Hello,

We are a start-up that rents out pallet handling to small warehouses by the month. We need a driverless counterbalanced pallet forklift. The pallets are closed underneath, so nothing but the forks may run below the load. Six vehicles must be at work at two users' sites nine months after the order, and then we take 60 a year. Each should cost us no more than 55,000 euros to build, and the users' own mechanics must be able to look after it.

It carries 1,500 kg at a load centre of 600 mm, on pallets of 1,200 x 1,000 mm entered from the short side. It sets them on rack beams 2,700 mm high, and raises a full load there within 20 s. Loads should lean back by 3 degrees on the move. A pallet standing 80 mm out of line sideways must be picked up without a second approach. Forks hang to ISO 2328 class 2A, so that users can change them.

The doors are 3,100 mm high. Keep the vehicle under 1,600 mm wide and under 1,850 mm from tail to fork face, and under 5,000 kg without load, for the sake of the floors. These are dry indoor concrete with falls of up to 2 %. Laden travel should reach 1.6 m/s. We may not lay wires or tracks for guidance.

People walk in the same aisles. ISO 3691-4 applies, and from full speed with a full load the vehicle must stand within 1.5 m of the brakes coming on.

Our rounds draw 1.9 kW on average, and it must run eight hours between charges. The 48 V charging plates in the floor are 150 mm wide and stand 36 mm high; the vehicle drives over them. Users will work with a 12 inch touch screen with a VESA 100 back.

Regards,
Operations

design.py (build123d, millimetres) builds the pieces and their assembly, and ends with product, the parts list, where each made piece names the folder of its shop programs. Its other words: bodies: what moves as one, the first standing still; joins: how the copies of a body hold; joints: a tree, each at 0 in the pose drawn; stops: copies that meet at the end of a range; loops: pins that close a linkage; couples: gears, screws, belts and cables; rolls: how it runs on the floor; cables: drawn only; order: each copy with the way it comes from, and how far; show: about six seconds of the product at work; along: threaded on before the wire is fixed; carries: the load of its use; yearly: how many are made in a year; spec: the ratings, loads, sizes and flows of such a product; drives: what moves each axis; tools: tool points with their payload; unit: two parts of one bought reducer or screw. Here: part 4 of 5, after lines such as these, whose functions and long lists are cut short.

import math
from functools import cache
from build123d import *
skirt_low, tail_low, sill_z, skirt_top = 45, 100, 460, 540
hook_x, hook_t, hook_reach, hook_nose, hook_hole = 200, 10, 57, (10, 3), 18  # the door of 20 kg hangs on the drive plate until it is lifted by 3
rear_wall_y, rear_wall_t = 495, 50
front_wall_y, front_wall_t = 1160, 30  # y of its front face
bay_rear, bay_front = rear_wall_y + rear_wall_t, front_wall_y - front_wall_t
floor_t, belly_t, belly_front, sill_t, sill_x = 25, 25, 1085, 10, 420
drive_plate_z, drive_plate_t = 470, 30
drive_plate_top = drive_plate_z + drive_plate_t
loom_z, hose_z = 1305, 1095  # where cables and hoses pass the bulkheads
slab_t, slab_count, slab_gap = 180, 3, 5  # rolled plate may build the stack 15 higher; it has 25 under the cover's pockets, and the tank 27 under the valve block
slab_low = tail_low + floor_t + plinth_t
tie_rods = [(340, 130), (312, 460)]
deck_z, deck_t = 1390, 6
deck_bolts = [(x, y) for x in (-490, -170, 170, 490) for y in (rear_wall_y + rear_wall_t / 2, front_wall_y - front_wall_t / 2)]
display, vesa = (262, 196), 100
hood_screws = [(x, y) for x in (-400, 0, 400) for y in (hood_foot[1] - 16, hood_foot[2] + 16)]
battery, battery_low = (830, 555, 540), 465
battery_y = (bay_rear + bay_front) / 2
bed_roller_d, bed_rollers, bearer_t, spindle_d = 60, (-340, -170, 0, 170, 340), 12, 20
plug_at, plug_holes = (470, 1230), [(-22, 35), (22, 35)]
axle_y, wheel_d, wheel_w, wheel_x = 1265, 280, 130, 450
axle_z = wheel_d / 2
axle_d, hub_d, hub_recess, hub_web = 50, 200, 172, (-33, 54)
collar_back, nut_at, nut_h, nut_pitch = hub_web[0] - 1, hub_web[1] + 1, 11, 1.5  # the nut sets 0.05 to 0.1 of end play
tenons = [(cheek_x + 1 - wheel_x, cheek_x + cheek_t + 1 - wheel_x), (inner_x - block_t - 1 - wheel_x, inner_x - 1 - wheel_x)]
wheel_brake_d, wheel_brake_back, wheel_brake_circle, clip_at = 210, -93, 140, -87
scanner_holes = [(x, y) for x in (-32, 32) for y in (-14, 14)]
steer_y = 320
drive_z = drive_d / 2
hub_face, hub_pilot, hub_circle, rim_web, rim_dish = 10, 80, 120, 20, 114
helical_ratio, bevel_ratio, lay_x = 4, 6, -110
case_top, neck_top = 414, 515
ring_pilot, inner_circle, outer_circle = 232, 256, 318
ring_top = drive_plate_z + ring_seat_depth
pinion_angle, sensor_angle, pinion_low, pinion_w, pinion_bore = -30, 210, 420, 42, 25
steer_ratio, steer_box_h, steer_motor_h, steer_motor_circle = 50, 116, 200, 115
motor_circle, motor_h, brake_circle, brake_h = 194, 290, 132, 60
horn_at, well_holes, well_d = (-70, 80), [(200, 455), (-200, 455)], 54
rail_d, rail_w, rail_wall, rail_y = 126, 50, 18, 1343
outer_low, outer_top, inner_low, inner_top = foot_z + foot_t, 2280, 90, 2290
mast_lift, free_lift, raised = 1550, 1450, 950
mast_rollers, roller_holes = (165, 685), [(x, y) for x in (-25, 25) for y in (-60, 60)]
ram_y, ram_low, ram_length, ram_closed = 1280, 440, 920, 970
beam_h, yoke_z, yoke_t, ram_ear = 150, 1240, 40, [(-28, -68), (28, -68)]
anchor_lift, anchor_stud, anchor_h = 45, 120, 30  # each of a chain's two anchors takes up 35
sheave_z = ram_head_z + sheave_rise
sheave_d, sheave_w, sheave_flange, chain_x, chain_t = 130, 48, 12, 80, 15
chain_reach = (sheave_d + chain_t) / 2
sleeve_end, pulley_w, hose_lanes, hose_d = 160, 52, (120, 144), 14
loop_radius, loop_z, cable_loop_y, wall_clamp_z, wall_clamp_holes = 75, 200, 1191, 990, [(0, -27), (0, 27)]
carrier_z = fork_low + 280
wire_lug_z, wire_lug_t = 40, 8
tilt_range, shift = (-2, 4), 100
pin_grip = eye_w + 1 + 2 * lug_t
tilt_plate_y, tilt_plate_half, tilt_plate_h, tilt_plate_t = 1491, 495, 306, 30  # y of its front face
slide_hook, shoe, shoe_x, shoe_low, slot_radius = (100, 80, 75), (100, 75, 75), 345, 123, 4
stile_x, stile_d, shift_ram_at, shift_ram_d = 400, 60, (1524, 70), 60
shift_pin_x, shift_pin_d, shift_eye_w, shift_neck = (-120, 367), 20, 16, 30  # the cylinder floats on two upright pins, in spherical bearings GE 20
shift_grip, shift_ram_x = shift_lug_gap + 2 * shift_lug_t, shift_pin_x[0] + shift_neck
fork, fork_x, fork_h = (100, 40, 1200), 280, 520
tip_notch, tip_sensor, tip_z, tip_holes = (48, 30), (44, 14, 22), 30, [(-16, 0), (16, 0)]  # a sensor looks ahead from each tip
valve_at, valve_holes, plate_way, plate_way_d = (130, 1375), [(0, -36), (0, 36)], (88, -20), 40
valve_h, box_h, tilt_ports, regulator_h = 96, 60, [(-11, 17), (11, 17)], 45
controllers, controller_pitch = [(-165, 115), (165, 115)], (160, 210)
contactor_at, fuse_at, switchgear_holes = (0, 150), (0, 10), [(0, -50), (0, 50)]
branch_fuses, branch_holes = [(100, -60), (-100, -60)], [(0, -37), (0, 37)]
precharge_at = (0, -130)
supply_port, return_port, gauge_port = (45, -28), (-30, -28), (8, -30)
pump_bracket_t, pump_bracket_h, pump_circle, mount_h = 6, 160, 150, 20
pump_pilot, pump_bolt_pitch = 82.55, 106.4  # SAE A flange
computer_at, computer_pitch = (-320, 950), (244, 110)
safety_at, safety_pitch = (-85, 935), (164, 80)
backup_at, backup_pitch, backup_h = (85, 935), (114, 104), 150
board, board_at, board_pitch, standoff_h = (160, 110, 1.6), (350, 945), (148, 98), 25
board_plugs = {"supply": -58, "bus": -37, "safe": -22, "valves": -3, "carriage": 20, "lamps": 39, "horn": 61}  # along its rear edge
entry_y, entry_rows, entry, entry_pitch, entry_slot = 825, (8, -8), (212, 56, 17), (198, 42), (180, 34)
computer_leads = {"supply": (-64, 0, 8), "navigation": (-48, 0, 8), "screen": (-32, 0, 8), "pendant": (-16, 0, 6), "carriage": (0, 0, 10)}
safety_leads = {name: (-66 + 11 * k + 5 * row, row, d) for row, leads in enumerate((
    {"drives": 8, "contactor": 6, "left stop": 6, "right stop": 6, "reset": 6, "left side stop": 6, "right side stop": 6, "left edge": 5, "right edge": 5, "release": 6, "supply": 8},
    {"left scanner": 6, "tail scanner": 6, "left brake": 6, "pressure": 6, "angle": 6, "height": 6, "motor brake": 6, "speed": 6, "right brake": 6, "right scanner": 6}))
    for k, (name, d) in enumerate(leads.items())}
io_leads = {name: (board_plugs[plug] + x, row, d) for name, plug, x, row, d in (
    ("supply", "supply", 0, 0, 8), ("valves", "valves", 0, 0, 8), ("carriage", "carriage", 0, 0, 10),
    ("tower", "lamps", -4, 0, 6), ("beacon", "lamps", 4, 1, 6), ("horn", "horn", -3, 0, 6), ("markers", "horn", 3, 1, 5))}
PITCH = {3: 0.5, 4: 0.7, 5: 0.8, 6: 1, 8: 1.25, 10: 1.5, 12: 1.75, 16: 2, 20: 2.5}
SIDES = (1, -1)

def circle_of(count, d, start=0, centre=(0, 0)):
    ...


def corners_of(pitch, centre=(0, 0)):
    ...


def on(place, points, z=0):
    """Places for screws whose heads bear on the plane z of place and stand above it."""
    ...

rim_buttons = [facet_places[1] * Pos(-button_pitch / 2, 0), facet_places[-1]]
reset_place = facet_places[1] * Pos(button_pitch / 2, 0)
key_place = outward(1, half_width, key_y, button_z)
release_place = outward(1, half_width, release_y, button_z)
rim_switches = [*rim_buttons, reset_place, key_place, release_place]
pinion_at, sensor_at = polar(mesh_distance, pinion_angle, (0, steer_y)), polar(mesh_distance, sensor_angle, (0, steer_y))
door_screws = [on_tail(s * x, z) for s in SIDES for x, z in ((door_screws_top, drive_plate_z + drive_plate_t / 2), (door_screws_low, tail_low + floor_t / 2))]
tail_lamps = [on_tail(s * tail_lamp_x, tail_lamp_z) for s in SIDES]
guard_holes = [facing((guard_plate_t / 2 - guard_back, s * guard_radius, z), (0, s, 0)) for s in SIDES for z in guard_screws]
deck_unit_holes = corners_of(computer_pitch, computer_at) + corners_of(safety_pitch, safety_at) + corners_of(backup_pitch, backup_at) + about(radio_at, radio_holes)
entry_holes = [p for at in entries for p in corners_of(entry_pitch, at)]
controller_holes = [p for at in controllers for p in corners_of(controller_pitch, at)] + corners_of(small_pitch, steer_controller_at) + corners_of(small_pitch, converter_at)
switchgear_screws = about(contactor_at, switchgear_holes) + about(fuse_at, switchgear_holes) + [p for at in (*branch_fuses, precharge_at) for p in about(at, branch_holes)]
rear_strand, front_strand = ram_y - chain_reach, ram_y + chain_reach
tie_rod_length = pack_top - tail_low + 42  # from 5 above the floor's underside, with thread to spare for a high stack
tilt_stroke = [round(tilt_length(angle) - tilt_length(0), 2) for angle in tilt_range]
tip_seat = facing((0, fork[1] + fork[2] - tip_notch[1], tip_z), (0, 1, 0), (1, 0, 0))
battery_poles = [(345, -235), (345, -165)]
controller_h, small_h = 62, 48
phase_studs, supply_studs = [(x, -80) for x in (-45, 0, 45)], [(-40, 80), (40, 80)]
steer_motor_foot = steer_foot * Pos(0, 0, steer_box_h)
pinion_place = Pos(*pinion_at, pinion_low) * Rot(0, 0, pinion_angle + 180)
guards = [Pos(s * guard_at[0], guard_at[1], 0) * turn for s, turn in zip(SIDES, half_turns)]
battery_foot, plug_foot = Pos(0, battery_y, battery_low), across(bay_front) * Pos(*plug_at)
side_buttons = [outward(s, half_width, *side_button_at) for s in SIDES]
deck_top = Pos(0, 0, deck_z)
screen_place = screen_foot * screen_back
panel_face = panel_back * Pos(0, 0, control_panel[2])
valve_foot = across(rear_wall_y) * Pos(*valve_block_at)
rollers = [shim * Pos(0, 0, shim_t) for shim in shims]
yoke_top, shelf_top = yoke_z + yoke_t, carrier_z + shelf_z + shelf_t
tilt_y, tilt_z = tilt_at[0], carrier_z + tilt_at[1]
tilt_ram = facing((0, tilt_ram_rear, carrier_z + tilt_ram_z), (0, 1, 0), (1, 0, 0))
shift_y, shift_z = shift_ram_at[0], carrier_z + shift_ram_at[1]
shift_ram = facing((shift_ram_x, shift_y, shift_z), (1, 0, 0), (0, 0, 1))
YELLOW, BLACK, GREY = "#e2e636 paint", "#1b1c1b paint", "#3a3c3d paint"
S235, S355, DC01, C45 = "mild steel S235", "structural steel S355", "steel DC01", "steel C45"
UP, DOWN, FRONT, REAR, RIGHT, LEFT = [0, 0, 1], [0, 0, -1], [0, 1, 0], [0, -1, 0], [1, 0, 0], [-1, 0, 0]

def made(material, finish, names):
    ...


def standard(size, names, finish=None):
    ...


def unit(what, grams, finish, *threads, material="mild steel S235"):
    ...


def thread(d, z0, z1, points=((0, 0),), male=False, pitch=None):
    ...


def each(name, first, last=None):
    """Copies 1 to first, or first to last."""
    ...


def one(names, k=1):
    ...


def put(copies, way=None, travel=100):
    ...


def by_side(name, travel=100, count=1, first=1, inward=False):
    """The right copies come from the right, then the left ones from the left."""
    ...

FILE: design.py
def along_own(name, places, travel=40, first=1, sign=1):
    return [put(f"{name}-{first + k}", Plane(place).z_dir * sign, travel) for k, place in enumerate(places)]


def group(name, *steps):
    return {"group": name, "steps": list(steps)}


def welds(*pairs):
    return [[a, b, "weld"] for a, others in pairs for b in others]


def hinge(name, parent, at, axis, **more):
    return {"name": name, "type": "hinge", "on": parent, "moves": name, "at": list(at), "axis": axis, **more}


def slide(name, parent, body, at, axis, travel):
    return {"name": name, "type": "slide", "on": parent, "moves": body, "at": list(at), "axis": axis, "range": list(travel)}


GEARBOX = "helical bevel wheel gearbox 24:1, 1000 N m, oil bath, tapered roller bearings and lip seals"
TRACTION = "AC traction motor 48 V 5 kW, 20 N m at 2400 rpm"
SLEWING = "four-point slewing bearing, sealed, outer gear module 4, 90 teeth"
STEERING = "servo motor 48 V 0.8 kW with encoder, 2.5 N m at 3000 rpm"
PLANETARY = "planetary gearbox 50:1, 120 N m, greased and sealed"
BRAKE = "spring-applied brake 24 V 30 W, 40 N m"
WHEEL_BRAKE = "spring-applied multi-disc wheel brake 24 V 50 W, 500 N m"
MAST_RAM = "hydraulic cylinder, hollow plunger 36, stroke 1550, 160 bar, with burst valve"
FREE_RAM = "hydraulic cylinder, bore 75, stroke 725, 160 bar, with burst valve"
TILT_RAM = "hydraulic cylinder, bore 63, stroke 32, 160 bar, with load-holding valve"
SHIFT_RAM = "hydraulic cylinder, bore 50, rod 25, stroke 200, 160 bar, with spherical bearing eyes and linear encoder"
BATTERY = "lead-acid traction battery 48 V 420 Ah, 24 cells in a steel tray"
ROLLER = "combined mast roller bearing 90 on a flange plate"
button_thread = thread(22, 0, -22, male=True, pitch=1.5)
lamp_thread = thread(16, 0, -16, male=True)

pieces = {
    **made(S235, YELLOW, "Rear bulkhead, Front bulkhead, Right skirt, Left skirt, Well wall, Drive plate, Ballast floor, Ballast plinth, Belly plate, Fender, Side panel, Sill, "
           "Roller bearer, Cover strip, Post arm, Steering stop, Tail door, Door hook, Deck, Battery keeper, Guard plate"),
    **made(S355, YELLOW, "Wheel cheek, Axle block"),
    **made(DC01, YELLOW, "Rim"),
    **made(DC01, BLACK, "Cover, Cover former, Pocket wall, Pocket lid, Scanner guard"),
    **made(S235, BLACK, "Guard lid, Guard floor, Scanner bridge, Tip pad, Battery clamp, Pump bracket, Post, Post flange, Post cap, Lamp bracket, Screen stand, "
           "Barrel guide, Chain guard"),
    **made(S235, GREY, "Ballast slab, Trim weight, Pack plate"),
    **made(S355, GREY, "Load hub"),
    **made("ductile iron", GREY, "Drive rim"),
    **made(S355, BLACK, "Outer rail, Mast foot, Mast tie, Mast bracket, Head gusset, Head tie, Ram collar, Collar cap, Inner rail, Inner head, Inner beam, Ram seat, "
           "Chain yoke, Yoke cheek, Carriage cheek, Carriage shelf, Carriage tie, Barrel lug, Wire lug, Tilt plate, Tilt lug, Rod lug, Shift lug, "
           "Fork bar, Lower fork bar, Slide hook, Stile, Stile lug, Backrest upright, Backrest grille"),
    **made("alloy steel 42CrMo4", "blackened steel", "Load axle, Sheave axle, Tilt shaft, Clevis pin"),
    **made(C45, "blackened steel", "Seal sleeve, Ram head, Chain sheave, Pulley sleeve"),
    **made("ductile iron", "blackened steel", "Slide shoe"),
    **made("case-hardening steel 16MnCr5", "steel", "Steering pinion"),
    **made(S235, "zinc steel", "End washer, Axle cap"),
    **made("stainless steel 304", "steel", "Roller shim"),
    **made("phosphor bronze", "bronze", "Tilt bush"),
    **made("acetal (POM)", "black plastic", "Sensor pinion, Hose pulley, Slide liner"),
    **made("aluminium 5052-H32", "aluminium", "Control panel"),
    **made("ABS", "#242526 plastic", "Hood"),
    **made("FR4", "green plastic", "IO board"),

    "Load tyre": unit("press-on tyre 280 x 130 x 200, polyurethane 93 Shore A on a steel band", 8000, "#b5703a plastic"),
    "Drive tyre": unit("press-on tyre 343 x 140 x 265, polyurethane 93 Shore A on a steel band", 11000, "#b5703a plastic"),
    "Wheel bearing cup": unit("tapered roller bearing 30210", 190, "steel"),
    "Wheel bearing cone": unit("tapered roller bearing 30210", 350, "steel"),
    "Wheel seal": unit("shaft seal DIN 3760 A 65 x 100 x 10, NBR", 55, "black rubber", material="rubber NBR"),
    "Axle nut": unit("self-locking bearing nut KMK 10, M50 x 1.5", 130, "steel", thread(axle_d, 0, nut_h, pitch=nut_pitch)),
    "Brake key": unit("parallel key DIN 6885 A 14 x 9 x 50", 46, "steel", material=C45),
    "Wheel brake magnet": unit(WHEEL_BRAKE, 8500, "zinc steel"),
    "Wheel brake discs": unit(WHEEL_BRAKE, 2400, "steel", thread(10, hub_web[0], hub_web[0] - 16, circle_of(4, wheel_brake_circle, 45))),
    "Axle circlip": {**unit("circlip DIN 471 50 x 2", 10, "blackened steel", material="spring steel"), "flexible": True},
    "Slewing bearing inner ring": unit(SLEWING, 9500, "steel", thread(12, ring_top, ring_top - 30, circle_of(8, inner_circle, 22.5))),
    "Slewing bearing gear ring": unit(SLEWING, 13500, "steel"),
    "Gear case": unit(GEARBOX, 52000, GREY, thread(12, case_top, case_top - 20, circle_of(8, outer_circle, 22.5)), thread(10, neck_top, neck_top - 24, circle_of(4, motor_circle, 45)), material="cast iron"),
    "Gearbox input pinion": unit(GEARBOX, 1300, "steel"),
    "Gearbox layshaft": unit(GEARBOX, 5000, "steel"),
    "Gearbox output hub": unit(GEARBOX, 11000, "steel", thread(12, hub_face, -13.95, circle_of(6, hub_circle))),
    "Traction motor stator": unit(TRACTION, 29000, GREY, thread(8, motor_h, motor_h - 26, circle_of(3, brake_circle))),
    "Traction motor rotor": unit(TRACTION, 13000, "steel"),
    "Brake magnet": unit(BRAKE, 5500, "zinc steel", thread(4, brake_h, brake_h - 10, circle_of(2, 70, 90))),
    "Brake disc": unit(BRAKE, 600, "steel"),
    "Motor encoder": unit("incremental magnetic safety encoder 24 V, 1024 lines, two channels", 150, "black plastic", material="PA6-GF30"),
    "Encoder ring": unit("incremental magnetic safety encoder 24 V, 1024 lines, two channels", 60, "steel"),
    "Steering motor stator": unit(STEERING, 4800, GREY),
    "Steering motor rotor": unit(STEERING, 1300, "steel"),
    "Steering gearbox": unit(PLANETARY, 4600, "zinc steel", thread(6, steer_box_h, steer_box_h - 14, circle_of(4, steer_motor_circle))),
    "Steering gearbox sun": unit(PLANETARY, 260, "steel"),
    "Steering gearbox carrier": unit(PLANETARY, 1800, "steel", thread(10, pinion_low + 0.5 - drive_plate_top, pinion_low + 24.5 - drive_plate_top)),
    "Pinion key": unit("parallel key DIN 6885 B 8 x 7 x 32", 14, "steel", material=C45),
    "Steering angle encoder": unit("absolute multiturn safety encoder 24 V, CANopen Safety", 420, "aluminium", material="aluminium 6061-T6"),
    "Steering angle encoder shaft": unit("absolute multiturn safety encoder 24 V, CANopen Safety", 70, "steel"),
    "Pinion pin": unit("spring pin ISO 8752 3 x 32", 1.1, "blackened steel", material="spring steel"),
    "Horn": unit("horn 24 V 12 W", 250, "black plastic", thread(8, 0, -16, male=True)),
    "Safety scanner": unit("safety laser scanner 24 V 6 W, 275 degrees", 1200, "#141516 plastic", thread(6, 0, 12, scanner_holes), material="aluminium A380"),
    "Navigation scanner": unit("navigation laser scanner 24 V 12 W, 360 degrees", 1100, "#2b2d33 plastic", material="aluminium A380"),
    "Tail lamp": unit("oval LED lamp 104 x 28 in a rubber grommet, 24 V 1 W", 60, "#21120e plastic", material="rubber EPDM"),
    "Side lamp": unit("oval LED lamp 160 x 44 in a rubber grommet, 24 V 2 W", 150, "#21120e plastic", material="rubber EPDM"),
    "Side bumper": unit("safety edge 370 x 72 on an aluminium carrier", 400, "black rubber", material="aluminium 6063-T6"),
    "Pendant socket": unit("12-pole socket for the hand pendant", 120, "black plastic", material="aluminium A380"),
    "Bed roller": unit("battery bed roller 60 x 553 on a spindle of 20", 4200, "zinc steel"),
    "Battery tray": unit(BATTERY, 90000, "#232b22 paint"),
    "Battery cells": unit(BATTERY, 630000, "#4a4a48 plastic", material="PP"),
    "Vehicle plug": unit("two-pole battery plug pair 350 A", 350, "grey plastic", material="PC"),
    "Battery plug": unit("two-pole battery plug pair 350 A", 300, "grey plastic", material="PC"),
    "Charging contact": unit("sprung charging contact pair 48 V 150 A with blocking diode", 1900, "copper", material="phenolic laminate"),
    "Motor controller": unit("AC motor controller 48 V 350 A with safe torque off", 3500, "#26282b plastic", material="aluminium 6061-T6"),
    "Steering controller": unit("steering motor controller 48 V 70 A with safe torque off", 1100, "#26282b plastic", material="aluminium 6061-T6"),
    "Converter": unit("isolated DC converter 48 V to 24 V 400 W, current limited", 1300, "aluminium", material="aluminium 6061-T6"),
    "Main contactor": unit("contactor 48 V 350 A, coil 24 V 12 W", 900, "black plastic", material="PBT-GF30 V0"),
    "Main fuse": unit("fuse 355 A in its holder", 250, "white plastic", material="PBT-GF30 V0"),
    "Steering fuse": unit("fuse 80 A 58 V in its holder", 70, "black plastic", material="PBT-GF30 V0"),
    "Control fuse": unit("fuse 15 A 58 V in its holder", 70, "black plastic", material="PBT-GF30 V0"),
    "Precharge resistor": unit("precharge resistor 22 ohm 100 W with series diode, in an aluminium case", 140, "aluminium", material="aluminium 6061-T6"),
    "Rubber mount": unit("bobbin mount 30 x 20, M8", 45, "black rubber", thread(8, 0, -12, male=True), thread(8, mount_h, 8)),
    "Pump motor": unit("AC pump motor 48 V 6 kW, 2500 rpm, with encoder", 41000, GREY, thread(10, 0, 22, circle_of(2, pump_bolt_pitch, 90)), thread(8, 0, 18, circle_of(4, pump_circle, 45))),
    "Gear pump": unit("gear pump 11 cm3, 160 bar, SAE A flange", 3600, "aluminium", material="aluminium 6061-T6"),
    "Oil tank": unit("oil tank 20 l with baffle, return filter and breather cap", 13000, BLACK),
    "Valve block": unit("valve block 24 V 4 x 18 W: lift, proportional lowering and a 4/3 valve for the carriage, with check valve, main relief 160 bar and lift relief 115 bar",
                        5900, "aluminium", thread(12, 75, 61, [gauge_port], pitch=1.5), material="aluminium 6061-T6"),
    "Lift pressure sensor": unit("safety pressure sensor 24 V, 250 bar, two channels, M12 x 1.5", 90, "steel", thread(12, 0, -12, male=True, pitch=1.5), material="stainless steel 304"),
    "Post grommet": unit("cable grommet 13 x 6", 1.8, "black rubber", material="rubber EPDM"),
    "Deck grommet": unit("cable grommet 17 x 8", 2, "black rubber", material="rubber EPDM"),
    "Guard grommet": unit("cable grommet 18 x 6", 4.5, "black rubber", material="rubber EPDM"),
    **{name: unit(f"rubber edge strip {wall} x 2, cut to length", grams, "black rubber", material="rubber EPDM") for name, wall, grams in (
        ("Signal window liner", rear_wall_t, 52), ("Power window liner", rear_wall_t, 100), ("Hose window liner", front_wall_t, 85), ("Scanner window liner", front_wall_t, 15),
        ("Well liner", drive_plate_t, 14), ("Tilt plate liner", tilt_plate_t, 10))},
    **{f"{name} cable entry": unit(f"sealed split cable entry IP65 for {len(leads)} leads", 190, "black plastic", material="PA6-GF30")
       for name, leads in (("Computer", computer_leads), ("Safety", safety_leads), ("Board", io_leads))},
    "Post plug": unit("blanking plug 20", 4, "black rubber", material="rubber EPDM"),
    "Hose clamp": unit("twin clamp for 14 mm, on a foot", 45, "black plastic", material="PP"),
    "Cable clamp": unit("twin clamp for 10 mm, on a foot", 45, "black plastic", material="PP"),
    "Hose wall clamp": unit("twin clamp for 14 mm, on a stand-off", 85, "black plastic", material="PP"),
    "Cable wall clamp": unit("twin clamp for 10 mm, on a stand-off", 70, "black plastic", material="PP"),
    "Grease nipple": unit("grease nipple DIN 71412 A M6 x 1", 3, "zinc steel", thread(6, 0, -5.5, male=True)),
    "Cover latch": unit("cover latch", 60, "black plastic", material="zinc"),
    "Emergency stop button": unit("emergency stop button 22, two NC contacts", 70, "#8e1c18 plastic", button_thread, material="PA6-GF30"),
    "Reset button": unit("push button 22", 40, "#8e1c18 plastic", button_thread, material="PA6-GF30"),
    "Key switch": unit("key switch 22, two poles, 60 V 6 A", 60, "black plastic", button_thread, material="PA6-GF30"),
    "Brake release switch": unit("key switch 22 with spring return, two poles, 24 V 10 A", 60, "chrome", button_thread, material="zinc"),
    "Button nut": unit("panel nut M22 x 1.5", 8, "black plastic", thread(22, 0, 5, pitch=1.5), material="PA6-GF30"),
    "Vehicle computer": unit("fanless vehicle computer 24 V 30 W with CAN and Ethernet", 2200, "aluminium", material="aluminium 6061-T6"),
    "Safety controller": unit("safety controller 24 V 8 W, two channels", 700, "#d9b916 plastic", material="PC"),
    "Backup supply": unit("uninterruptible DC supply 24 V 10 A with a sealed 3.4 Ah battery and fused outputs", 3800, "grey plastic", material="aluminium 6061-T6"),
    "Radio": unit("wireless LAN client 24 V 5 W with two antennas", 400, "grey plastic", material="PC"),
    "Standoff": unit("hexagon spacer M3 x 25, male and female", 4, "brass", thread(3, 0, -5, male=True), thread(3, standoff_h, 3), material="brass C360"),
    "Amber lamp": unit("signal tower 24 V 4 W, amber and red", 260, "#d9951c plastic", lamp_thread, material="PC"),
    "Red lamp": unit("signal tower 24 V 4 W, amber and red", 180, "#8e1c22 plastic", material="PC"),
    "Beacon": unit("flashing beacon 24 V 3 W", 260, "#d9951c plastic", lamp_thread, material="PC"),
    "Screen": unit("touch screen 12 inch, 24 V 20 W", 3600, "#1d1f23 plastic", thread(5, 0, 12, corners_of((vesa, vesa))), material="aluminium A380"),
    "Display": unit("touch screen 12 inch, 24 V 20 W", 400, "#f4f6ff plastic", material="PC"),
    "Mast cylinder barrel": unit(MAST_RAM, 17000, BLACK, thread(12, 0, 26)),
    "Mast cylinder rod": unit(MAST_RAM, 14000, "chrome", thread(16, inner_top - outer_low, inner_top - outer_low - 32)),
    "Free-lift cylinder barrel": unit(FREE_RAM, 17500, BLACK),
    "Free-lift cylinder rod": unit(FREE_RAM, 21000, "chrome"),
    "Tilt cylinder barrel": unit(TILT_RAM, 2000, BLACK),
    "Tilt cylinder rod": unit(TILT_RAM, 1000, "chrome"),
    "Shift cylinder barrel": unit(SHIFT_RAM, 3000, BLACK),
    "Shift cylinder rod": unit(SHIFT_RAM, 1650, "chrome"),
    "Shift pin": unit("clevis pin 20 x 50 with head and circlip groove, hardened", 140, "zinc steel", material=C45),
    "Shift pin circlip": unit("circlip DIN 471 20 x 1.2", 1.3, "blackened steel", material="spring steel"),
    "Draw-wire encoder": unit("absolute draw-wire safety encoder 24 V, 3.5 m", 900, "aluminium", material="aluminium 6061-T6"),
    "Mast roller pivot": unit(ROLLER, 1200, "steel"),
    "Mast roller": unit(ROLLER, 700, "steel"),
    "Sheave bearing inner ring": unit("double-row ball bearing 3307-2RS C3", 280, "steel"),
    "Sheave bearing outer ring": unit("double-row ball bearing 3307-2RS C3", 460, "steel"),
    "Sheave circlip": {**unit("circlip DIN 472 80 x 2.5", 22, "blackened steel", material="spring steel"), "flexible": True},
    "Chain anchor": unit("anchor M20 for leaf chain of 15.875 pitch", 520, "blackened steel", thread(20, 0, -anchor_stud, male=True)),
    "Carriage valve": unit("6/2 selector valve 24 V 18 W for tilt and side shift", 1400, BLACK, thread(12, valve_h, valve_h - 14, tilt_ports, pitch=1.5)),
    "Tilt flow regulator": unit("pressure-compensated flow regulator 1.5 l/min with free return, 250 bar, M12 x 1.5", 70, "zinc steel", thread(12, 0, -12, male=True, pitch=1.5)),
    "Junction box": unit("sensor junction box, four M12 sockets", 220, "black plastic", material="PA6-GF30"),
    "Inclinometer": unit("tilt angle encoder 24 V", 90, "black plastic", material="aluminium A380"),
    "Fork": unit("forged fork ISO 2328 class 2A, 100 x 40 x 1200, with sensor pocket and cable grooves", 50000, BLACK, thread(16, fork_h, fork_h - 36, [(0, -9)]),
                 [{"male": False, "d": 4, "pitch": PITCH[4], "from": list(hole.position), "to": list((hole * Pos(0, 0, -10)).position)} for hole in on(tip_seat, tip_holes)],
                 material="alloy steel 42CrMo4"),
    "Fork tip sensor": unit("laser distance sensor 24 V, 2 m, for a fork tip", 35, "black plastic", material="aluminium A380"),
    "Liner peg": unit("spring pin ISO 8752 12 x 16", 8, "blackened steel", material="spring steel"),
    "Pallet sensor": unit("photoelectric pallet sensor 24 V", 380, "black plastic", material="aluminium A380"),

    # All screws are 8.8 or better and go in with medium thread lock, which is not listed as a join
    **standard("ISO4762 M3x8", "Board screw, Latch screw", "blackened steel"),
    **standard("ISO4762 M4x10", "Encoder screw", "blackened steel"),
    **standard("ISO4762 M4x30", "Tip sensor screw", "blackened steel"),
    **standard("ISO4762 M5x12", "Controller screw, Unit screw, Screen screw, Entry screw"),
    **standard("ISO4762 M5x16", "Socket screw, Angle encoder screw, Inclinometer screw"),
    **standard("ISO4762 M6x16", "Wire encoder screw, Carriage unit screw, Pallet sensor screw, Twin clamp screw"),
    **standard("ISO4762 M6x20", "Steering motor screw"),
    **standard("ISO4762 M6x45", "Plug screw"),
    **standard("ISO4762 M8x16", "Foot screw, Pump motor screw"),
    **standard("ISO4762 M8x25", "Contact screw, Panel screw, Valve block screw"),
    **standard("ISO4762 M8x30", "Gearbox screw, Ram foot screw"),
    **standard("ISO4762 M8x60", "Collar screw", "blackened steel"),
    **standard("ISO4762 M8x80", "Brake screw"),
    **standard("ISO4762 M10x16", "Keeper screw"),
    **standard("ISO4762 M10x25", "End screw"),
    **standard("ISO4762 M10x35", "Traction motor screw, Pump screw, Ear screw"),
    **standard("ISO4762 M10x55", "Axle screw"),
    **standard("ISO4762 M10x100", "Wheel brake screw"),
    **standard("ISO4762 M12x25", "Roller screw"),
    **standard("ISO4762 M12x30", "Backrest screw", "blackened steel"),
    **standard("ISO4762 M12x40", "Wheel screw, Post screw", "blackened steel"),
    **standard("ISO4762 M12x45", "Barrel screw"),
    **standard("ISO4762 M12x50", "Gear ring screw"),
    **standard("ISO4762 M12x55", "Inner ring screw"),
    **standard("ISO4762 M16x45", "Fork screw", "blackened steel"),
    **standard("ISO4762 M16x50", "Rod screw", "blackened steel"),
    **standard("ISO4762 M16x70", "Pad screw"),
    **standard("ISO4762 M16x90", "Shoe screw"),
    **standard("ISO4762 M16x200", "Trim screw"),
    **standard("ISO7380 M5x10", "Hood screw", "blackened steel"),
    **standard("ISO7380 M5x12", "Guard screw", "blackened steel"),
    **standard("ISO7380 M6x12", "Lamp bracket screw, Stand screw", "blackened steel"),
    **standard("ISO7380 M6x16", "Bumper screw, Scanner screw, Cover screw, Head screw", "blackened steel"),
    **standard("ISO7380 M8x16", "Chain guard screw", "blackened steel"),
    **standard("ISO7380 M8x20", "Door screw"),
    **standard("ISO7380 M8x25", "Bridge screw, Clamp screw"),
    **standard("ISO7380 M10x25", "Deck screw"),
    **standard("ISO4017 M10x50", "Shaft screw"),
    **standard("ISO4017 M20x50", "Mast bolt"),
    **standard("ISO4026 M8x12", "Ram set screw"),
    **standard(f"ROD M20x{tie_rod_length}", "Tie rod"),
    **standard("ISO4032 M20", "Tie rod nut, Anchor nut"),
    **standard("ISO4035 M20", "Anchor lock nut"),
    **standard("ISO4035 M16", "Lamp nut"),
}
pieces["Ballast floor"]["threads"] = thread(20, floor_t, 0, tie_rods)
pieces["Load axle"]["threads"] = thread(axle_d, tenons[1][0] - 1, nut_at - 1, male=True, pitch=nut_pitch)

bodies = {
    "frame": [],
    "steering": one("Slewing bearing gear ring, Gear case, Traction motor stator, Brake magnet, Motor encoder")
    + each("Gear ring screw", 8) + each("Traction motor screw", 4) + each("Brake screw", 3) + each("Encoder screw", 2),
    "drive wheel": one("Gearbox output hub, Drive rim, Drive tyre") + each("Wheel screw", 6),
    "layshaft": one("Gearbox layshaft"),
    "traction rotor": one("Gearbox input pinion, Traction motor rotor, Brake disc, Encoder ring"),
    "steering rotor": one("Steering motor rotor, Steering gearbox sun"),
    "steering pinion": one("Steering gearbox carrier, Steering pinion, Pinion key, End washer, End screw"),
    "sensor pinion": one("Steering angle encoder shaft, Sensor pinion, Pinion pin"),
    **{f"{side} wheel": one("Load hub, Load tyre, Wheel brake discs", k) + each("Wheel brake screw", 4 * k - 3, 4 * k) + each("Wheel bearing cup", 2 * k - 1, 2 * k) + each("Wheel seal", 2 * k - 1, 2 * k)
       for k, side in enumerate(("right", "left"), 1)},
    "inner mast": one("Inner head, Inner beam, Ram seat, Chain yoke, Free-lift cylinder barrel, Barrel guide, Hose clamp, Cable clamp") + each("Twin clamp screw", 4)
    + each("Roller shim", 4) + each("Mast roller pivot", 4) + each("Roller screw", 16) + each("Anchor lock nut", 5, 6)
    + [copy for k in (1, 2) for copy in one("Inner rail, Yoke cheek, Mast cylinder rod, Rod screw, Ram foot screw, Ear screw, Chain anchor, Anchor nut, Anchor lock nut", k)],
    "ram": one("Free-lift cylinder rod, Ram head, Chain guard, Sheave axle") + each("End screw", 4, 5)
    + [copy for k in (1, 2) for copy in one("Ram set screw, Chain guard screw, Sheave bearing inner ring, Pulley sleeve, Axle cap", k)],
    **{f"sheave {k}": one("Chain sheave, Sheave bearing outer ring, Sheave circlip", k) for k in (1, 2)},
    **{f"hose pulley {k}": one("Hose pulley", k) for k in (1, 2)},
    "carriage": one("Carriage shelf, Carriage tie, Wire lug, Carriage valve, Junction box, Tilt shaft, Clevis pin") + one("End washer, End screw", 2)
    + each("Carriage cheek", 2) + each("Barrel lug", 2) + each("Shaft screw", 2) + each("Tilt flow regulator", 2) + each("Carriage unit screw", 4)
    + each("Roller shim", 5, 8) + each("Mast roller pivot", 5, 8) + each("Roller screw", 17, 32) + each("Anchor lock nut", 7, 8)
    + [copy for k in (3, 4) for copy in one("Chain anchor, Anchor nut, Anchor lock nut", k)],
    **{f"roller {k}": one("Mast roller", k) for k in range(1, 9)},
    "tilt barrel": one("Tilt cylinder barrel"),
    "tilt rod": one("Tilt cylinder rod"),
    "tilt": one("Tilt plate, Inclinometer, Shift pin, Shift pin circlip") + one("Clevis pin", 2) + one("End washer, End screw", 3)
    + each("Grease nipple", 5, 6) + [copy for k in (1, 2) for copy in one("Tilt lug, Tilt bush, Tilt plate liner, Rod lug, Shift lug, Inclinometer screw", k)],
    "shift barrel": one("Shift cylinder barrel"),
    "shift rod": one("Shift cylinder rod"),
    "fork carrier": one("Fork bar, Lower fork bar, Backrest grille, Pallet sensor") + one("Shift pin, Shift pin circlip", 2) + each("Backrest screw", 8)
    + [copy for k in range(1, 5) for copy in one("Shoe screw, Slide liner, Liner peg, Grease nipple, Tip sensor screw", k)]
    + [copy for k in (1, 2) for copy in one("Slide hook, Slide shoe, Stile, Stile lug, Backrest upright, Fork, Fork screw, Fork tip sensor, Pallet sensor screw", k)],
}

skirts = ["Right skirt-1", "Left skirt-1"]
rear_liners, front_liners = one("Signal window liner") + each("Power window liner", 2), one("Hose window liner") + each("Scanner window liner", 2)
joins = welds(  # MAG fillet welds, throat 6 to 8 on plate; the beads are left out
    ("Rear bulkhead-1", skirts + one("Drive plate, Belly plate, Roller bearer") + [c for k in (1, 2) for c in one("Well wall, Ballast floor, Side panel, Sill, Cover strip, Post arm", k)]),
    ("Front bulkhead-1", skirts + ["Belly plate-1", "Roller bearer-2"] + [c for k in (1, 2) for c in one("Wheel cheek, Side panel, Sill", k)]),
    ("Drive plate-1", each("Well wall", 2) + each("Steering stop", 2)),
    # The axle blocks are welded on a dummy axle that lies in the cheeks' slots
    *[(skirt, ["Belly plate-1"] + one("Axle block, Ballast floor, Sill, Fender, Guard plate", k)) for k, skirt in enumerate(skirts, 1)],
    *[(f"Wheel cheek-{k}", [f"Fender-{k}"]) for k in (1, 2)],
    ("Tail door-1", each("Door hook", 2)),
    *[(f"Ballast floor-{k}", one("Well wall, Ballast plinth", k)) for k in (1, 2)],
    *[(f"Scanner guard-{k}", one("Guard lid, Guard floor", k)) for k in (1, 2)],
    ("Cover-1", ["Cover former-1"] + each("Pocket lid", 4)),
    *[(f"Pocket wall-{k}", each("Pocket lid", 2 * k - 1, 2 * k)) for k in (1, 2)],
    ("Deck-1", ["Rim-1"]),
    ("Post-1", one("Post flange, Post cap")),
    *[(f"Outer rail-{k}", ["Mast foot-1", f"Mast bracket-{k + 2}"] + one("Mast bracket, Head gusset, Ram collar", k)) for k in (1, 2)],
    *[(f"Mast tie-{k}", each("Mast bracket", 2 * k - 1, 2 * k)) for k in (1, 2)],
    ("Head tie-1", each("Head gusset", 2)),
    *[(f"Inner rail-{k}", one("Inner head, Inner beam") + [f"Yoke cheek-{k}"]) for k in (1, 2)],
    ("Chain yoke-1", each("Yoke cheek", 2)),
    ("Inner beam-1", ["Ram seat-1"]),
    ("Carriage shelf-1", each("Carriage cheek", 2) + each("Barrel lug", 2)),
    ("Carriage tie-1", each("Carriage cheek", 2)),
    ("Carriage cheek-2", ["Wire lug-1"]),
    ("Tilt plate-1", each("Tilt lug", 2) + each("Rod lug", 2) + each("Shift lug", 2)),
    ("Fork bar-1", each("Slide hook", 2) + each("Stile", 2)),
    ("Lower fork bar-1", each("Stile", 2)),
    ("Stile-1", each("Stile lug", 2)),
    ("Backrest grille-1", each("Backrest upright", 2)),
) + [
    # A tyre's band is sold 0.4 to 0.6 under its seat; it is drawn stretched onto it, with 0.1 of that left
    *[[f"Load tyre-{k}", f"Load hub-{k}", "press"] for k in (1, 2)],
    *[[copy, f"Load hub-{(k + 1) // 2}", "press"] for k in range(1, 5) for copy in one("Wheel bearing cup, Wheel seal", k)],
    *[[f"Axle circlip-{k}", f"Load axle-{k}", "snap"] for k in (1, 2)],
    ["Drive tyre-1", "Drive rim-1", "press"],
    ["Encoder ring-1", "Traction motor rotor-1", "glue"],
    *[[f"Sheave bearing outer ring-{k}", f"Chain sheave-{k}", "press"] for k in (1, 2)],
    *[[f"Sheave circlip-{k}", f"Chain sheave-{k}", "snap"] for k in (1, 2)],
    *[["Pinion pin-1", copy, "press"] for copy in one("Steering angle encoder shaft, Sensor pinion")],
    *[[f"Collar cap-{k}", f"Mast cylinder barrel-{k}", "clamp"] for k in (1, 2)],
    *[[f"Shift pin circlip-{k}", f"Shift pin-{k}", "snap"] for k in (1, 2)],
    *[[f"Liner peg-{k}", copy, "press"] for k, copy in enumerate(each("Slide hook", 2) + each("Slide shoe", 2), 1)],
    *[[f"Tilt bush-{k}", f"Tilt lug-{k}", "press"] for k in (1, 2)],
    *[[f"Post grommet-{k}", "Post-1", "snap"] for k in (1, 2)],
    ["Deck grommet-1", "Deck-1", "snap"],
    ["Post plug-1", "Post-1", "snap"],
    *[[roller, bearer, "rests"] for roller in each("Bed roller", len(bed_rollers)) for bearer in each("Roller bearer", 2)],
    *[[f"Guard grommet-{k}", f"Guard plate-{k}", "snap"] for k in (1, 2)],
    *[[liner, wall, "glue"] for wall, liners in (
        ("Rear bulkhead-1", rear_liners), ("Front bulkhead-1", front_liners), ("Drive plate-1", each("Well liner", 2)),
        ("Tilt plate-1", each("Tilt plate liner", 2))) for liner in liners],
    *[[f"Tail lamp-{k}", "Tail door-1", "press"] for k in (1, 2)],
    *[[f"Side lamp-{k}", skirt, "press"] for k, skirt in enumerate(skirts, 1)],
]

joints = [
    hinge("steering", "frame", (0, steer_y, case_top + 28), UP, range=[-90, 90]),  # the controller's range; the stops stand 5 degrees beyond it
    hinge("drive wheel", "steering", (0, steer_y, drive_z), RIGHT),
    hinge("layshaft", "steering", (lay_x, steer_y, 377), UP),
    hinge("traction rotor", "steering", (0, steer_y, neck_top + motor_h / 2), UP),
    hinge("steering pinion", "frame", (*pinion_at, drive_plate_top), UP),
    hinge("steering rotor", "frame", steer_motor_foot.position, UP),
    hinge("sensor pinion", "frame", (*sensor_at, drive_plate_top), UP),
    hinge("right wheel", "frame", (wheel_x, axle_y, axle_z), RIGHT),
    hinge("left wheel", "frame", (-wheel_x, axle_y, axle_z), RIGHT),
    slide("mast lift", "frame", "inner mast", (0, rail_y, sum(mast_rollers) / 2), UP, (0, mast_lift)),
    slide("free lift", "inner mast", "carriage", (0, rail_y, carrier_z), UP, (-raised, free_lift - raised)),
    slide("ram", "inner mast", "ram", (0, ram_y, ram_low + ram_length), UP, (-raised / 2, (free_lift - raised) / 2)),
    *[hinge(f"sheave {k}", "ram", (s * chain_x, ram_y, sheave_z), RIGHT) for k, s in enumerate(SIDES, 1)],
    *[hinge(f"hose pulley {k}", "ram", (s * sum(hose_lanes) / 2, ram_y, sheave_z), RIGHT) for k, s in enumerate(SIDES, 1)],
    *[hinge(f"roller {k}", "inner mast" if k <= 4 else "carriage", (place * Pos(0, 0, 22)).position, RIGHT) for k, place in enumerate(rollers, 1)],
    hinge("tilt", "carriage", (0, tilt_y, tilt_z), RIGHT, range=list(tilt_range)),
    hinge("tilt barrel", "carriage", tilt_ram.position, RIGHT, range=[-2, 3]),
    slide("tilt rod", "tilt barrel", "tilt rod", tilt_ram.position, FRONT, tilt_stroke),
    slide("side shift", "tilt", "fork carrier", (0, tilt_plate_y, carrier_z), RIGHT, (-shift, shift)),
    hinge("shift barrel", "tilt", (shift_pin_x[0], shift_y, shift_z), UP, range=[-1, 1]),
    slide("shift rod", "shift barrel", "shift rod", shift_ram.position, RIGHT, (-shift, shift)),
]


def roller_steps(first):
    """Four rollers, two a side, each with its screws."""
    steps = []
    for k in range(first, first + 4):
        way = RIGHT if k < first + 2 else LEFT
        steps += [put(f"Roller shim-{k}", way), put(one("Mast roller pivot, Mast roller", k), way), put(each("Roller screw", 4 * k - 3, 4 * k), way, 40)]
    return steps


def anchor_steps(first):
    pair = lambda name, more=0: each(name, first + more, first + more + 1)
    return [*[group(f"anchor {k}", put(f"Chain anchor-{k}"), put(f"Anchor lock nut-{k + 4}", DOWN, 90)) for k in (first, first + 1)],
            *[put(f"@anchor {k}", UP, 90) for k in (first, first + 1)], put(pair("Anchor nut"), DOWN, 50), put(pair("Anchor lock nut"), DOWN, 50)]


def wheel_steps(k, side):
    """A load wheel is built up on its axle, set, and lifted into its slots."""
    inboard, outboard = [-side, 0, 0], [side, 0, 0]
    return [group(f"load wheel {k}", put(f"Load hub-{k}"), put(f"Load tyre-{k}", RIGHT, 140),
                  *[step for n, way in ((2 * k - 1, inboard), (2 * k, outboard)) for step in (put(one("Wheel bearing cup, Wheel bearing cone", n), way, 80), put(f"Wheel seal-{n}", way, 50))],
                  put(f"Load axle-{k}", inboard, 170), put(f"Seal sleeve-{k}", outboard, 50), put(f"Axle nut-{k}", outboard, 40), put(f"Brake key-{k}", DOWN, 15),
                  put(one("Wheel brake magnet, Wheel brake discs", k), inboard, 100), put(f"Axle circlip-{k}", inboard, 40), put(each("Wheel brake screw", 4 * k - 3, 4 * k), outboard, 115)),
            put(f"@load wheel {k}", DOWN, 300), put(each("Axle screw", 2 * k - 1, 2 * k), DOWN, 60)]


def pin_steps(k):
    return [put(f"Clevis pin-{k}", LEFT, pin_grip + 4), put(f"End washer-{k + 1}", RIGHT, 20), put(f"End screw-{k + 1}", RIGHT, 30)]


# Chains, hoses and cables are laid as the units at their ends go in, and have no steps of their own
order = [
    # The frame is welded, then painted
    put("Rear bulkhead-1"), put("Drive plate-1", REAR), put(each("Steering stop", 2), DOWN), put(each("Well wall", 2), REAR), put(each("Ballast floor", 2), REAR),
    put(each("Ballast plinth", 2), REAR), put(each("Cover strip", 2), REAR), put(each("Post arm", 2), REAR), put("Roller bearer-1", FRONT), put("Belly plate-1", FRONT),
    put("Front bulkhead-1", FRONT), put("Roller bearer-2", REAR), put(each("Wheel cheek", 2), FRONT),
    put(skirts[0], RIGHT, 300), put(skirts[1], LEFT, 300), put(each("Axle block", 2), FRONT, 200), put(each("Fender", 2), FRONT, 250),
    put(each("Sill", 2), UP), *by_side("Side panel"), *by_side("Guard plate"),
    put(rear_liners, FRONT, 60), put(front_liners, FRONT, 40), put(each("Well liner", 2), UP, 40), *by_side("Guard grommet", 20),
    # Counterweight and load wheels
    *[{"put": [f"Ballast slab-{k}", f"Ballast slab-{k + slab_count}"], "path": [[0, 0, skirt_top + 5 - slab_low - (k - 1) * slab_t], [0, -500, 0]]} for k in range(1, slab_count + 1)],
    put(each("Pack plate", 2), REAR, 450), put(each("Tie rod", 4), UP, tie_rod_length + 10), put(each("Tie rod nut", 4), UP, 40),
    *[{"put": copies, "path": [[0, out, 0], [-s * 200, 0, 0], [0, 0, 500], [s * 700, 0, 0]]}
      for k, s in enumerate(SIDES, 1) for copies, out in ((one("Trim weight", k), 40), (each("Trim screw", 2 * k - 1, 2 * k), 210))],
    put(each("Tip pad", 2), DOWN), put(each("Pad screw", 2), DOWN),
    *wheel_steps(1, 1), *wheel_steps(2, -1),
    # Drive unit
    put(one("Steering angle encoder, Steering angle encoder shaft"), UP, 100), put(each("Angle encoder screw", 4), UP, 20),
    put("Sensor pinion-1", DOWN, 60), put("Pinion pin-1", REAR, 40),
    group("drive wheel", put("Drive rim-1"), put("Drive tyre-1", RIGHT, 150)),
    group("drive unit", put(one("Gear case, Gearbox input pinion, Gearbox layshaft, Gearbox output hub")),
          put(one("Slewing bearing inner ring, Slewing bearing gear ring"), UP, 120), put(each("Gear ring screw", 8), UP, 60),
          put("@drive wheel", RIGHT, 150), put(each("Wheel screw", 6), RIGHT, 45)),
    put("@drive unit", DOWN, 520), {"put": each("Inner ring screw", 8), "path": [[0, 0, 300], [0, -500, 0]]},
    # Power electrics and motors
    group("control panel", put("Control panel-1"), put(each("Motor controller", 2) + one("Steering controller, Converter, Main contactor, Main fuse, Steering fuse, Control fuse, Precharge resistor"), REAR),
          put(each("Controller screw", len(controller_holes + switchgear_screws)), REAR, 20)),
    put("@control panel", REAR, 500), put(each("Panel screw", 6), REAR, 30),
    group("steering drive", put(one("Steering gearbox, Steering gearbox carrier, Steering gearbox sun")), put("Pinion key-1", Plane(pinion_place).x_dir, 15),
          put("Steering pinion-1", DOWN, 60), put("End washer-1", DOWN), put("End screw-1", DOWN, 30),
          put(one("Steering motor stator, Steering motor rotor"), UP, 50), put(each("Steering motor screw", 4), UP, 220)),
    {"put": ["@steering drive"], "path": [[0, 0, 120], [0, -300, 0]]}, *[{"put": [screw], "path": [[0, 0, 330], [0, -300, 0]]} for screw in each("Gearbox screw", 4)],
    put(one("Traction motor stator, Traction motor rotor"), UP, 70), put(each("Traction motor screw", 4), UP, 900),
    put(one("Brake magnet, Brake disc"), UP, 90), put(each("Brake screw", 3), UP, 85),
    put(one("Motor encoder, Encoder ring"), UP, 30), put(each("Encoder screw", 2), UP, 15), put("Horn-1", UP, 30),
    # Hydraulic pack
    put(each("Rubber mount", 4), UP, 20),
    group("pump unit", put("Pump motor-1"), put("Pump bracket-1", DOWN), put(each("Pump motor screw", 4), DOWN, 180), put("Gear pump-1", DOWN, 200), put(each("Pump screw", 2), DOWN, 200)),
    put("@pump unit", UP, 700), {"put": ["Oil tank-1"], "path": [[0, 0, 55], [0, -500, 0]]}, put(each("Foot screw", 8), UP, 700),
    group("valve block", put("Valve block-1"), put("Lift pressure sensor-1", REAR, 20)), put("@valve block", UP, 300), put(each("Valve block screw", 4), REAR, 300),
    # Scanners, door and lamps
    group("tail scanner", put("Scanner bridge-1"), put("Safety scanner-3", DOWN), put(each("Scanner screw", 9, 12), UP, 20)),
    put("@tail scanner", DOWN, 200), put(each("Bridge screw", 2), DOWN, 30), put("Pendant socket-1", REAR), put(each("Socket screw", 2), REAR, 20),
    group("door", put("Tail door-1"), put(each("Door hook", 2), FRONT)), {"put": ["@door"], "path": [[0, 0, hook_nose[1] + 0.5], [0, -120, 0]]},
    *along_own("Door screw", door_screws), *along_own("Tail lamp", tail_lamps), *by_side("Side lamp", 40),
    *by_side("Side bumper"), *by_side("Bumper screw", 20, 3),
    *[step for k, s in enumerate(SIDES, 1) for step in (
        group(f"side scanner {k}", put(f"Scanner guard-{k}"), put(f"Guard lid-{k}", UP), put(f"Guard floor-{k}", DOWN),
              put(f"Safety scanner-{k}", [-s, 0, 0], 150), put(each("Scanner screw", 4 * k - 3, 4 * k), DOWN, 20)),
        put(f"@side scanner {k}", [s, 0, 0]))],
    *along_own("Guard screw", [guard * hole for guard in guards for hole in guard_holes], 15),
    put("Charging contact-1", DOWN), put(each("Contact screw", 4), DOWN, 30),
    # Fork carrier and carriage
    group("tilt frame", put("Tilt plate-1"), put(each("Tilt lug", 2), REAR), put(each("Rod lug", 2), FRONT), put("Shift lug-1", FRONT), put("Shift lug-2", FRONT), *by_side("Tilt bush", 40),
          put(each("Grease nipple", 5, 6), FRONT, 20), put(each("Tilt plate liner", 2), FRONT, 40),
          put("Inclinometer-1", REAR), put(each("Inclinometer screw", 2), REAR, 20)),
    group("upper bar", put("Fork bar-1"), put(each("Slide hook", 2), REAR)),
    group("right stile", put("Stile-1"), put("Stile lug-1", LEFT), put("Stile lug-2", LEFT)),
    group("carrier", put("Lower fork bar-1"), put("@right stile", UP), put("Stile-2", UP), put("@upper bar", UP), put(each("Slide liner", 2), DOWN, 50), put(each("Liner peg", 2), DOWN, 60)),
    *[group(f"shoe {k}", put(f"Slide shoe-{k}"), put(f"Slide liner-{k + 2}", UP, 50), put(f"Liner peg-{k + 2}", UP, 60)) for k in (1, 2)],
    group("side shifter", put("@tilt frame"), {"put": ["@carrier"], "path": [[0, 0, tilt_plate_h / 2 - shoe_low + 2], [0, 150, 0]]},
          put("@shoe 1", DOWN, 60), put("@shoe 2", DOWN, 60), put(each("Shoe screw", 4), REAR, 95), put(each("Grease nipple", 2), UP, 20), put(each("Grease nipple", 3, 4), DOWN, 20),
          put(one("Shift cylinder barrel, Shift cylinder rod"), FRONT), put(each("Shift pin", 2), DOWN, 55), put(each("Shift pin circlip", 2), UP, 8)),

    group("carriage", put("Carriage shelf-1"), put(each("Barrel lug", 2), UP), *by_side("Carriage cheek"), put("Carriage tie-1", FRONT), put("Wire lug-1", REAR), *roller_steps(5),
          put(one("Tilt cylinder barrel, Tilt cylinder rod"), FRONT, 150), *pin_steps(1), *anchor_steps(3),
          put(one("Carriage valve, Junction box"), UP), {"put": each("Carriage unit screw", 4), "path": [[0, 0, 130], [0, 150, 0]]}, put(each("Tilt flow regulator", 2), UP, 20),
          put("@side shifter", FRONT, 250), put("Tilt shaft-1", RIGHT, 430), put(each("Shaft screw", 2), FRONT, 55), *pin_steps(2)),
    # Mast
    *[group(f"sheave {k}", put(f"Chain sheave-{k}"), put(one("Sheave bearing inner ring, Sheave bearing outer ring", k), [s, 0, 0], 50), put(f"Sheave circlip-{k}", [s, 0, 0], 15))
      for k, s in enumerate(SIDES, 1)],
    group("free-lift cylinder", put(one("Free-lift cylinder barrel, Free-lift cylinder rod")), put("Barrel guide-1", UP, 700), put("Ram head-1", UP, 40), put("Sheave axle-1", RIGHT, 220),
          put(each("Ram set screw", 2), REAR, 25), put("@sheave 1", RIGHT, 115), put("@sheave 2", LEFT, 115),
          *by_side("Pulley sleeve", 80), *by_side("Hose pulley", 60), *by_side("Axle cap"), *by_side("End screw", 30, first=4)),
    group("yoke", put("Chain yoke-1"), *by_side("Yoke cheek")),
    group("inner mast", put("Inner beam-1"), put("Ram seat-1", UP), *by_side("Inner rail"), put("@yoke", REAR, 150), put("Inner head-1", UP), *roller_steps(1),
          *anchor_steps(1), {"put": ["@free-lift cylinder"], "path": [[0, 0, 25], [0, 250, 0]]}, put(each("Ram foot screw", 2), UP, 35), put(each("Ear screw", 2), UP, 40),
          put("Chain guard-1", UP, 20), put(each("Chain guard screw", 2), UP, 20),
          put(one("Hose clamp, Cable clamp"), UP, 40), put(each("Twin clamp screw", 4), UP, 20), put("@carriage", DOWN, 1700)),
    group("mast", put("Mast foot-1"), put(each("Outer rail", 2), UP), *[step for k in (1, 3) for step in by_side("Mast bracket", first=k)], put(each("Mast tie", 2), REAR),
          *by_side("Head gusset"), put("Head tie-1", REAR), put(each("Ram collar", 2), REAR),
          *[{"put": one("Mast cylinder barrel, Mast cylinder rod", k), "path": [[0, -25, 0], [-s * 100, 0, 0], [0, 300, 0]]} for k, s in enumerate(SIDES, 1)],
          put(each("Barrel screw", 2), DOWN, 50), put(each("Collar cap", 2), REAR, 50), put(each("Collar screw", 4), REAR, 65),
          put("Draw-wire encoder-1", FRONT, 150), put(each("Wire encoder screw", 2), UP, 20)),
    put(one("Hose wall clamp, Cable wall clamp"), FRONT), put(each("Twin clamp screw", 5, 8), FRONT, 20),
    put("@mast", FRONT, 400), put(each("Mast bolt", 8), FRONT, 55), put("@inner mast", UP, 2300), put(each("Rod screw", 2), UP, 55),
    *by_side("Fork", 250), put(each("Fork screw", 2), UP, 50), put(each("Fork tip sensor", 2), FRONT, 40), put(each("Tip sensor screw", 4), FRONT, 40),
    group("backrest", put("Backrest grille-1"), *by_side("Backrest upright")), put("@backrest", UP, 800), *by_side("Backrest screw", 35, 4),
    put("Pallet sensor-1", FRONT), put(each("Pallet sensor screw", 2), FRONT, 20),
    # Battery
    put(each("Bed roller", len(bed_rollers)), UP, 100), put(one("Battery tray, Battery cells"), RIGHT, 1000),
    *by_side("Battery keeper", 150), put(each("Keeper screw", 4), UP, 20), *by_side("Battery clamp", 150), put(each("Clamp screw", 4), REAR, 30),
    # The battery's plug comes on its leads and is pushed in last; here the pair goes in mated
    put(one("Vehicle plug, Battery plug"), REAR), put(each("Plug screw", 2), REAR, 50),
    *along_own("Emergency stop button", side_buttons, 60, 3), *along_own("Button nut", side_buttons, 50, len(rim_switches) + 1, -1),
    # Deck, post and covers
    group("deck", put("Deck-1"), put("Rim-1", DOWN), *along_own("Emergency stop button", rim_buttons, 60), *along_own("Reset button", [reset_place], 60),
          *along_own("Key switch", [key_place], 60), *along_own("Brake release switch", [release_place], 60), *along_own("Button nut", rim_switches, 50, 1, -1),
          put(one("Computer cable entry, Safety cable entry, Board cable entry"), DOWN, 30), put(each("Entry screw", len(entry_holes)), DOWN, 25)),
    put("@deck", UP, 200), put(each("Deck screw", len(deck_bolts)), UP, 30),
    put(one("Vehicle computer, Safety controller, Backup supply, Radio") + each("Standoff", 4), UP), put(each("Unit screw", len(deck_unit_holes)), UP, 20),
    put("IO board-1", UP), put(each("Board screw", 4), UP, 15), put("Hood-1", UP, 250), put(each("Hood screw", len(hood_screws)), UP, 20),
    group("post", put("Post-1"), put("Post flange-1", DOWN), put("Post cap-1", UP)), put("@post", UP), put(each("Post screw", 4), UP, 45),
    put("Navigation scanner-1", UP), put(each("Head screw", 4), UP, 20),
    put(each("Lamp bracket", 2), RIGHT), put(each("Lamp bracket screw", 4), RIGHT, 15), put(each("Post grommet", 2), RIGHT, 20), put("Deck grommet-1", UP, 20), put("Post plug-1", REAR, 20),
    {"put": one("Amber lamp, Red lamp"), "path": [[0, 0, 20], [100, 0, 0]]}, put("Beacon-1", UP, 40), put(each("Lamp nut", 2), DOWN, 20),
    group("screen", put(one("Screen, Display")), put("Screen stand-1", -Plane(screen_place).z_dir), put(each("Screen screw", 4), -Plane(screen_place).z_dir, 15)),
    put("@screen", UP), put(each("Stand screw", 2), UP, 15),
    group("cover", put("Cover-1"), put("Cover former-1", UP), put(each("Pocket lid", 4), FRONT, 400), put(each("Pocket wall", 2), FRONT, 400)),
    put("@cover", REAR, 520), *by_side("Cover screw", 20, 3), put("Cover latch-1", REAR), put(each("Latch screw", 2), REAR, 15),
]

# Cables, hoses and chains

def spot(place, x=0, y=0, z=0):
    return tuple((place * Pos(x, y, z)).position)


def to(**coordinates):
    """The next corner of a cable: only the named coordinates change, and r is the radius of its bend."""
    return coordinates


def lead(d, *route, finish="black rubber", radius=None):
    """A cable along corners, bent round each; a body's name carries the corners after it."""
    body, corners, radii = "frame", [], {}
    for step in route:
        if isinstance(step, str):
            body = step
        elif isinstance(step, dict):
            radii[len(corners)] = step.get("r")
            corners.append((body, Vector([step.get(axis, old) for axis, old in zip("xyz", corners[-1][1])])))
        else:
            corners.append((body, Vector(step)))
    ways = [(b - a).normalized() for (_, a), (_, b) in zip(corners, corners[1:])]
    through = [(*corners[0], ways[0])]
    for k, ((body, corner), before, after) in enumerate(zip(corners[1:], ways, ways[1:]), 1):
        reach = (radii.get(k) or radius or 3.3 * d) * math.tan(math.radians(before.get_angle(after)) / 2)
        through += [(body, corner - before * reach, before), (body, corner + after * reach, after)]
    through.append((*corners[-1], ways[-1]))
    through = [point for point, last in zip(through, [None] + through) if not last or (point[1] - last[1]).length > 0.5]
    return {"d": d, "finish": finish, "through": [[body, list(point), list(way)] for body, point, way in through]}


def terminal(unit_at, height, x=0, y=0):
    return spot(panel_face, unit_at[0] + x, unit_at[1] + y, height)


def socket(unit_at, x, y, z):
    return spot(deck_top, unit_at[0] + x, unit_at[1] + y, z)


def outlets(leads, unit_at, y, heights):
    """For each lead of a unit under the hood: its socket, and the corner above its hole in the cable entry."""
    return {name: (socket(unit_at, x, y, heights[row]), to(y=entry_y + entry_rows[row])) for name, (x, row, _) in leads.items()}


def over_the_units(start, end, z):
    """From socket to socket under the hood."""
    return start, to(y=entry_y + 28), to(z=deck_z + z), to(x=end[0]), to(z=end[2]), end


def down_from(outlet, z=loom_z):
    """Out of a socket under the hood and down through the deck."""
    return *outlet, to(z=z)


def rearward(outlet, x, y, z=loom_z):
    """From under the hood through a window of the rear bulkhead."""
    return *down_from(outlet, z), to(x=x, y=bay_rear + 60), to(y=y)


def into(end, y):
    """Square onto a terminal of the control panel."""
    return (end[0], y, end[2]), end


def behind(place, depth=48, room=40):
    return spot(place, z=-depth - room), spot(place, z=-depth)


def over_the_sheaves(end_z):
    """Up from the yoke, over the ram's pulleys and down to the carriage."""
    return "ram", to(z=sheave_z + chain_reach, r=chain_reach), to(y=front_strand, r=chain_reach), "carriage", to(z=end_z)


def to_the_carriage(side, lane, loop_y, bend, top):
    """Through the front bulkhead and its clamp, round a loop that rises with the inner mast, and over a pulley."""
    r = loop_radius + lane - hose_lanes[0]
    to_the_yoke = [to(z=yoke_z - 260), to(y=rear_strand, z=yoke_z - 60)] if loop_y != rear_strand else []
    return ((side * (lane - 2 * r), bay_front - 70, hose_z), to(y=loop_y, r=bend), to(z=loop_z - r, r=r), "inner mast", to(x=side * lane, r=r),
            *to_the_yoke, to(z=yoke_top), *over_the_sheaves(top))


RED, STEEL = "red rubber", "blackened steel"
traction_at, pump_at = controllers
stud_h, plug_h = controller_h + 14, small_h + 12
traction_plus, traction_minus = [terminal(traction_at, stud_h, *p) for p in reversed(supply_studs)]
pump_plus, pump_minus = [terminal(pump_at, stud_h, *p) for p in supply_studs]
fuse_in, fuse_out = [terminal(fuse_at, 48, 0, y) for y in (-30, 30)]
contactor_in, contactor_out = [terminal(contactor_at, 106, 0, y) for y in (-22, 22)]
(steer_fuse_in, steer_fuse_out), (control_fuse_in, control_fuse_out) = [[terminal(at, 18, 0, y) for y in (28, -28)] for at in branch_fuses]
precharge_in, precharge_out = [terminal(precharge_at, 18, 0, y) for y in (-28, 28)]
safety = outlets(safety_leads, safety_at, -57, (46, 66))
safety["supply"] = (socket(backup_at, -15, -69, 46), to(y=entry_y + entry_rows[0]), to(x=safety_at[0] + safety_leads["supply"][0]))  # it ends at the backup supply
computer = outlets(computer_leads, computer_at, -72, (46,))
plug_z = standoff_h + board[2] + 4
io = outlets(io_leads, board_at, -board[1] / 2, (plug_z, plug_z))
bus_plug, safe_plug = [socket(board_at, board_plugs[name], -board[1] / 2, plug_z) for name in ("bus", "safe")]
valve_ports = [spot(valve_foot, x, 50, 55) for x in (-60, -20, 20, 60)]
left_well = well_holes[1]
valve_top, box_top = shelf_top + valve_h, shelf_top + box_h
wire_z = carrier_z + wire_lug_z
way_x, way_z, box_side = plate_way[0], carrier_z + plate_way[1], valve_at[0] - 23
shift_ports = [(shift_ram_x + along, shift_y, shift_z - shift_ram_d / 2) for along in (30, 282)]


def down_a_well(side, k, z):
    """From a side window down the rear bulkhead and through the drive plate."""
    x, y = side * (well_holes[0][0] - 12 + 12 * k), well_holes[0][1] + 10
    return to(z=745), to(x=x, y=y, z=660), to(z=z)


# Supply rails
#   48 V, 355 A: battery, plug pair, main fuse, contactor, then the traction and pump controllers (120 and 150 A rated, 350 A peak); 50 mm2.
#   48 V, 80 A: from behind the contactor through the steering fuse to the steering controller (70 A peak); 10 mm2.
#   48 V, 150 A: charging contact to a point between main fuse and contactor, so that the fuse guards its leads; 35 mm2.
#   48 V, 3 A: control fuse, key switch, then the three controllers' key inputs (on from the steering controller in a core of the drive bus) and the precharge resistor.
#     This bridges the contactor and charges their 25 mF to 90 % in 1.3 s; only then may the contactor close. Its diode keeps a braking drive off the key switch; 1 mm2.
#   24 V, 16 A: converter, fed through the control fuse and started by the key switch's second pole, to the computer, the I/O board and the backup supply.
#   24 V, 10 A: backup supply to the safety controller, with its sensors and the brakes; it holds them for 10 s after the converter fails or is switched off.
#     A fused core from its battery goes to the brake release switch, and from there through diodes to the three brake coils, past the controller's outputs:
#     while that key is held, a dead truck can be pushed, for 15 minutes in all.
#   24 V, 3 A: from the I/O board out through the safety controller's two contacts and back, for the valve coils alone; a stop closes every valve.
#   Both poles are insulated from the frame. Looms are tied every 300 mm, and the ties are left out
# What drives or reads each part
#   Traction motor and its encoder: traction controller; three phases of 35 mm2 and a signal cable, with slack for the steering.
#   Pump motor and its encoder: pump controller; three phases of 35 mm2 and a signal cable.
#   Steering motor with its encoder: steering controller, one hybrid cable. The angle encoder hangs on that controller's CAN bus.
#   Four stop buttons, reset button, two safety edges, three safety scanners: safety controller, a cable each.
#   Motor encoder, angle encoder, draw-wire encoder and lift pressure sensor: safety controller, a cable each. It picks the scanners' fields by speed and steering angle,
#   allows 0.3 m/s with the forks above 500, stops the lift over 110 % of the rated load, and stops the lowering when the chains go slack.
#   It compares the angle with the steering motor's encoder, opens the contactor by its coil and takes the torque off all three controllers over the drive bus.
#   Motor brake and load wheel brakes: safety controller, outputs of 1.3 and 2 x 2.1 A. With the forks under 500 all three fall in at once, and hold back 14 % of the laden
#   weight forks first (the tail lifts at 18 %) and 22 % tail first. Higher up, where the tail may lift at 9 %, the motor's brake stops it alone, with 5 % in 100 mm,
#   which can't lift its own wheel; the wheel brakes follow at standstill or after 1 s. The backup supply keeps this order when the 48 V fail.
#   The valve block's four coils, carriage valve, horn, signal tower and beacon: I/O board, low-side switches of 1 A each; marker lamps: its fused 24 V.
#   Navigation scanner, screen, radio, pendant socket: computer, a cable each.
#   Tilt encoder, shift encoder, pallet sensor and, through its sockets, the fork tip sensors: junction box on the carriage, one bus cable to the computer.
cables = [
    # 48 V
    *[lead(14, spot(battery_foot, *pole, battery[2] - 17), to(z=1085), to(x=x, y=battery_y + pole[1] + 170, z=1140), to(y=990, z=1030), to(y=bay_front - 17, z=1050), to(z=plug_at[1] - 96))
      for pole, x in zip(battery_poles, (plug_at[0] - 15, plug_at[0] + 15))],
    lead(14, spot(plug_foot, -15, 74, 17), to(z=1360), to(y=700), to(y=600, z=loom_z), to(y=240), to(x=260, z=1200), to(x=130, y=370, z=fuse_in[2]), *into(fuse_in, 370), finish=RED),
    lead(14, spot(plug_foot, 15, 74, 17), to(z=1360), to(y=700), to(y=600, z=loom_z), to(y=300), to(x=330, z=1230), *into(pump_minus, 300)),
    lead(14, fuse_out, to(y=310), *into(contactor_in, 310), finish=RED, radius=43),
    *[lead(14, contactor_out, to(y=320), *into(stud, 320), finish=RED) for stud in (traction_plus, pump_plus)],
    lead(14, pump_minus, to(y=270), *into(traction_minus, 270)),
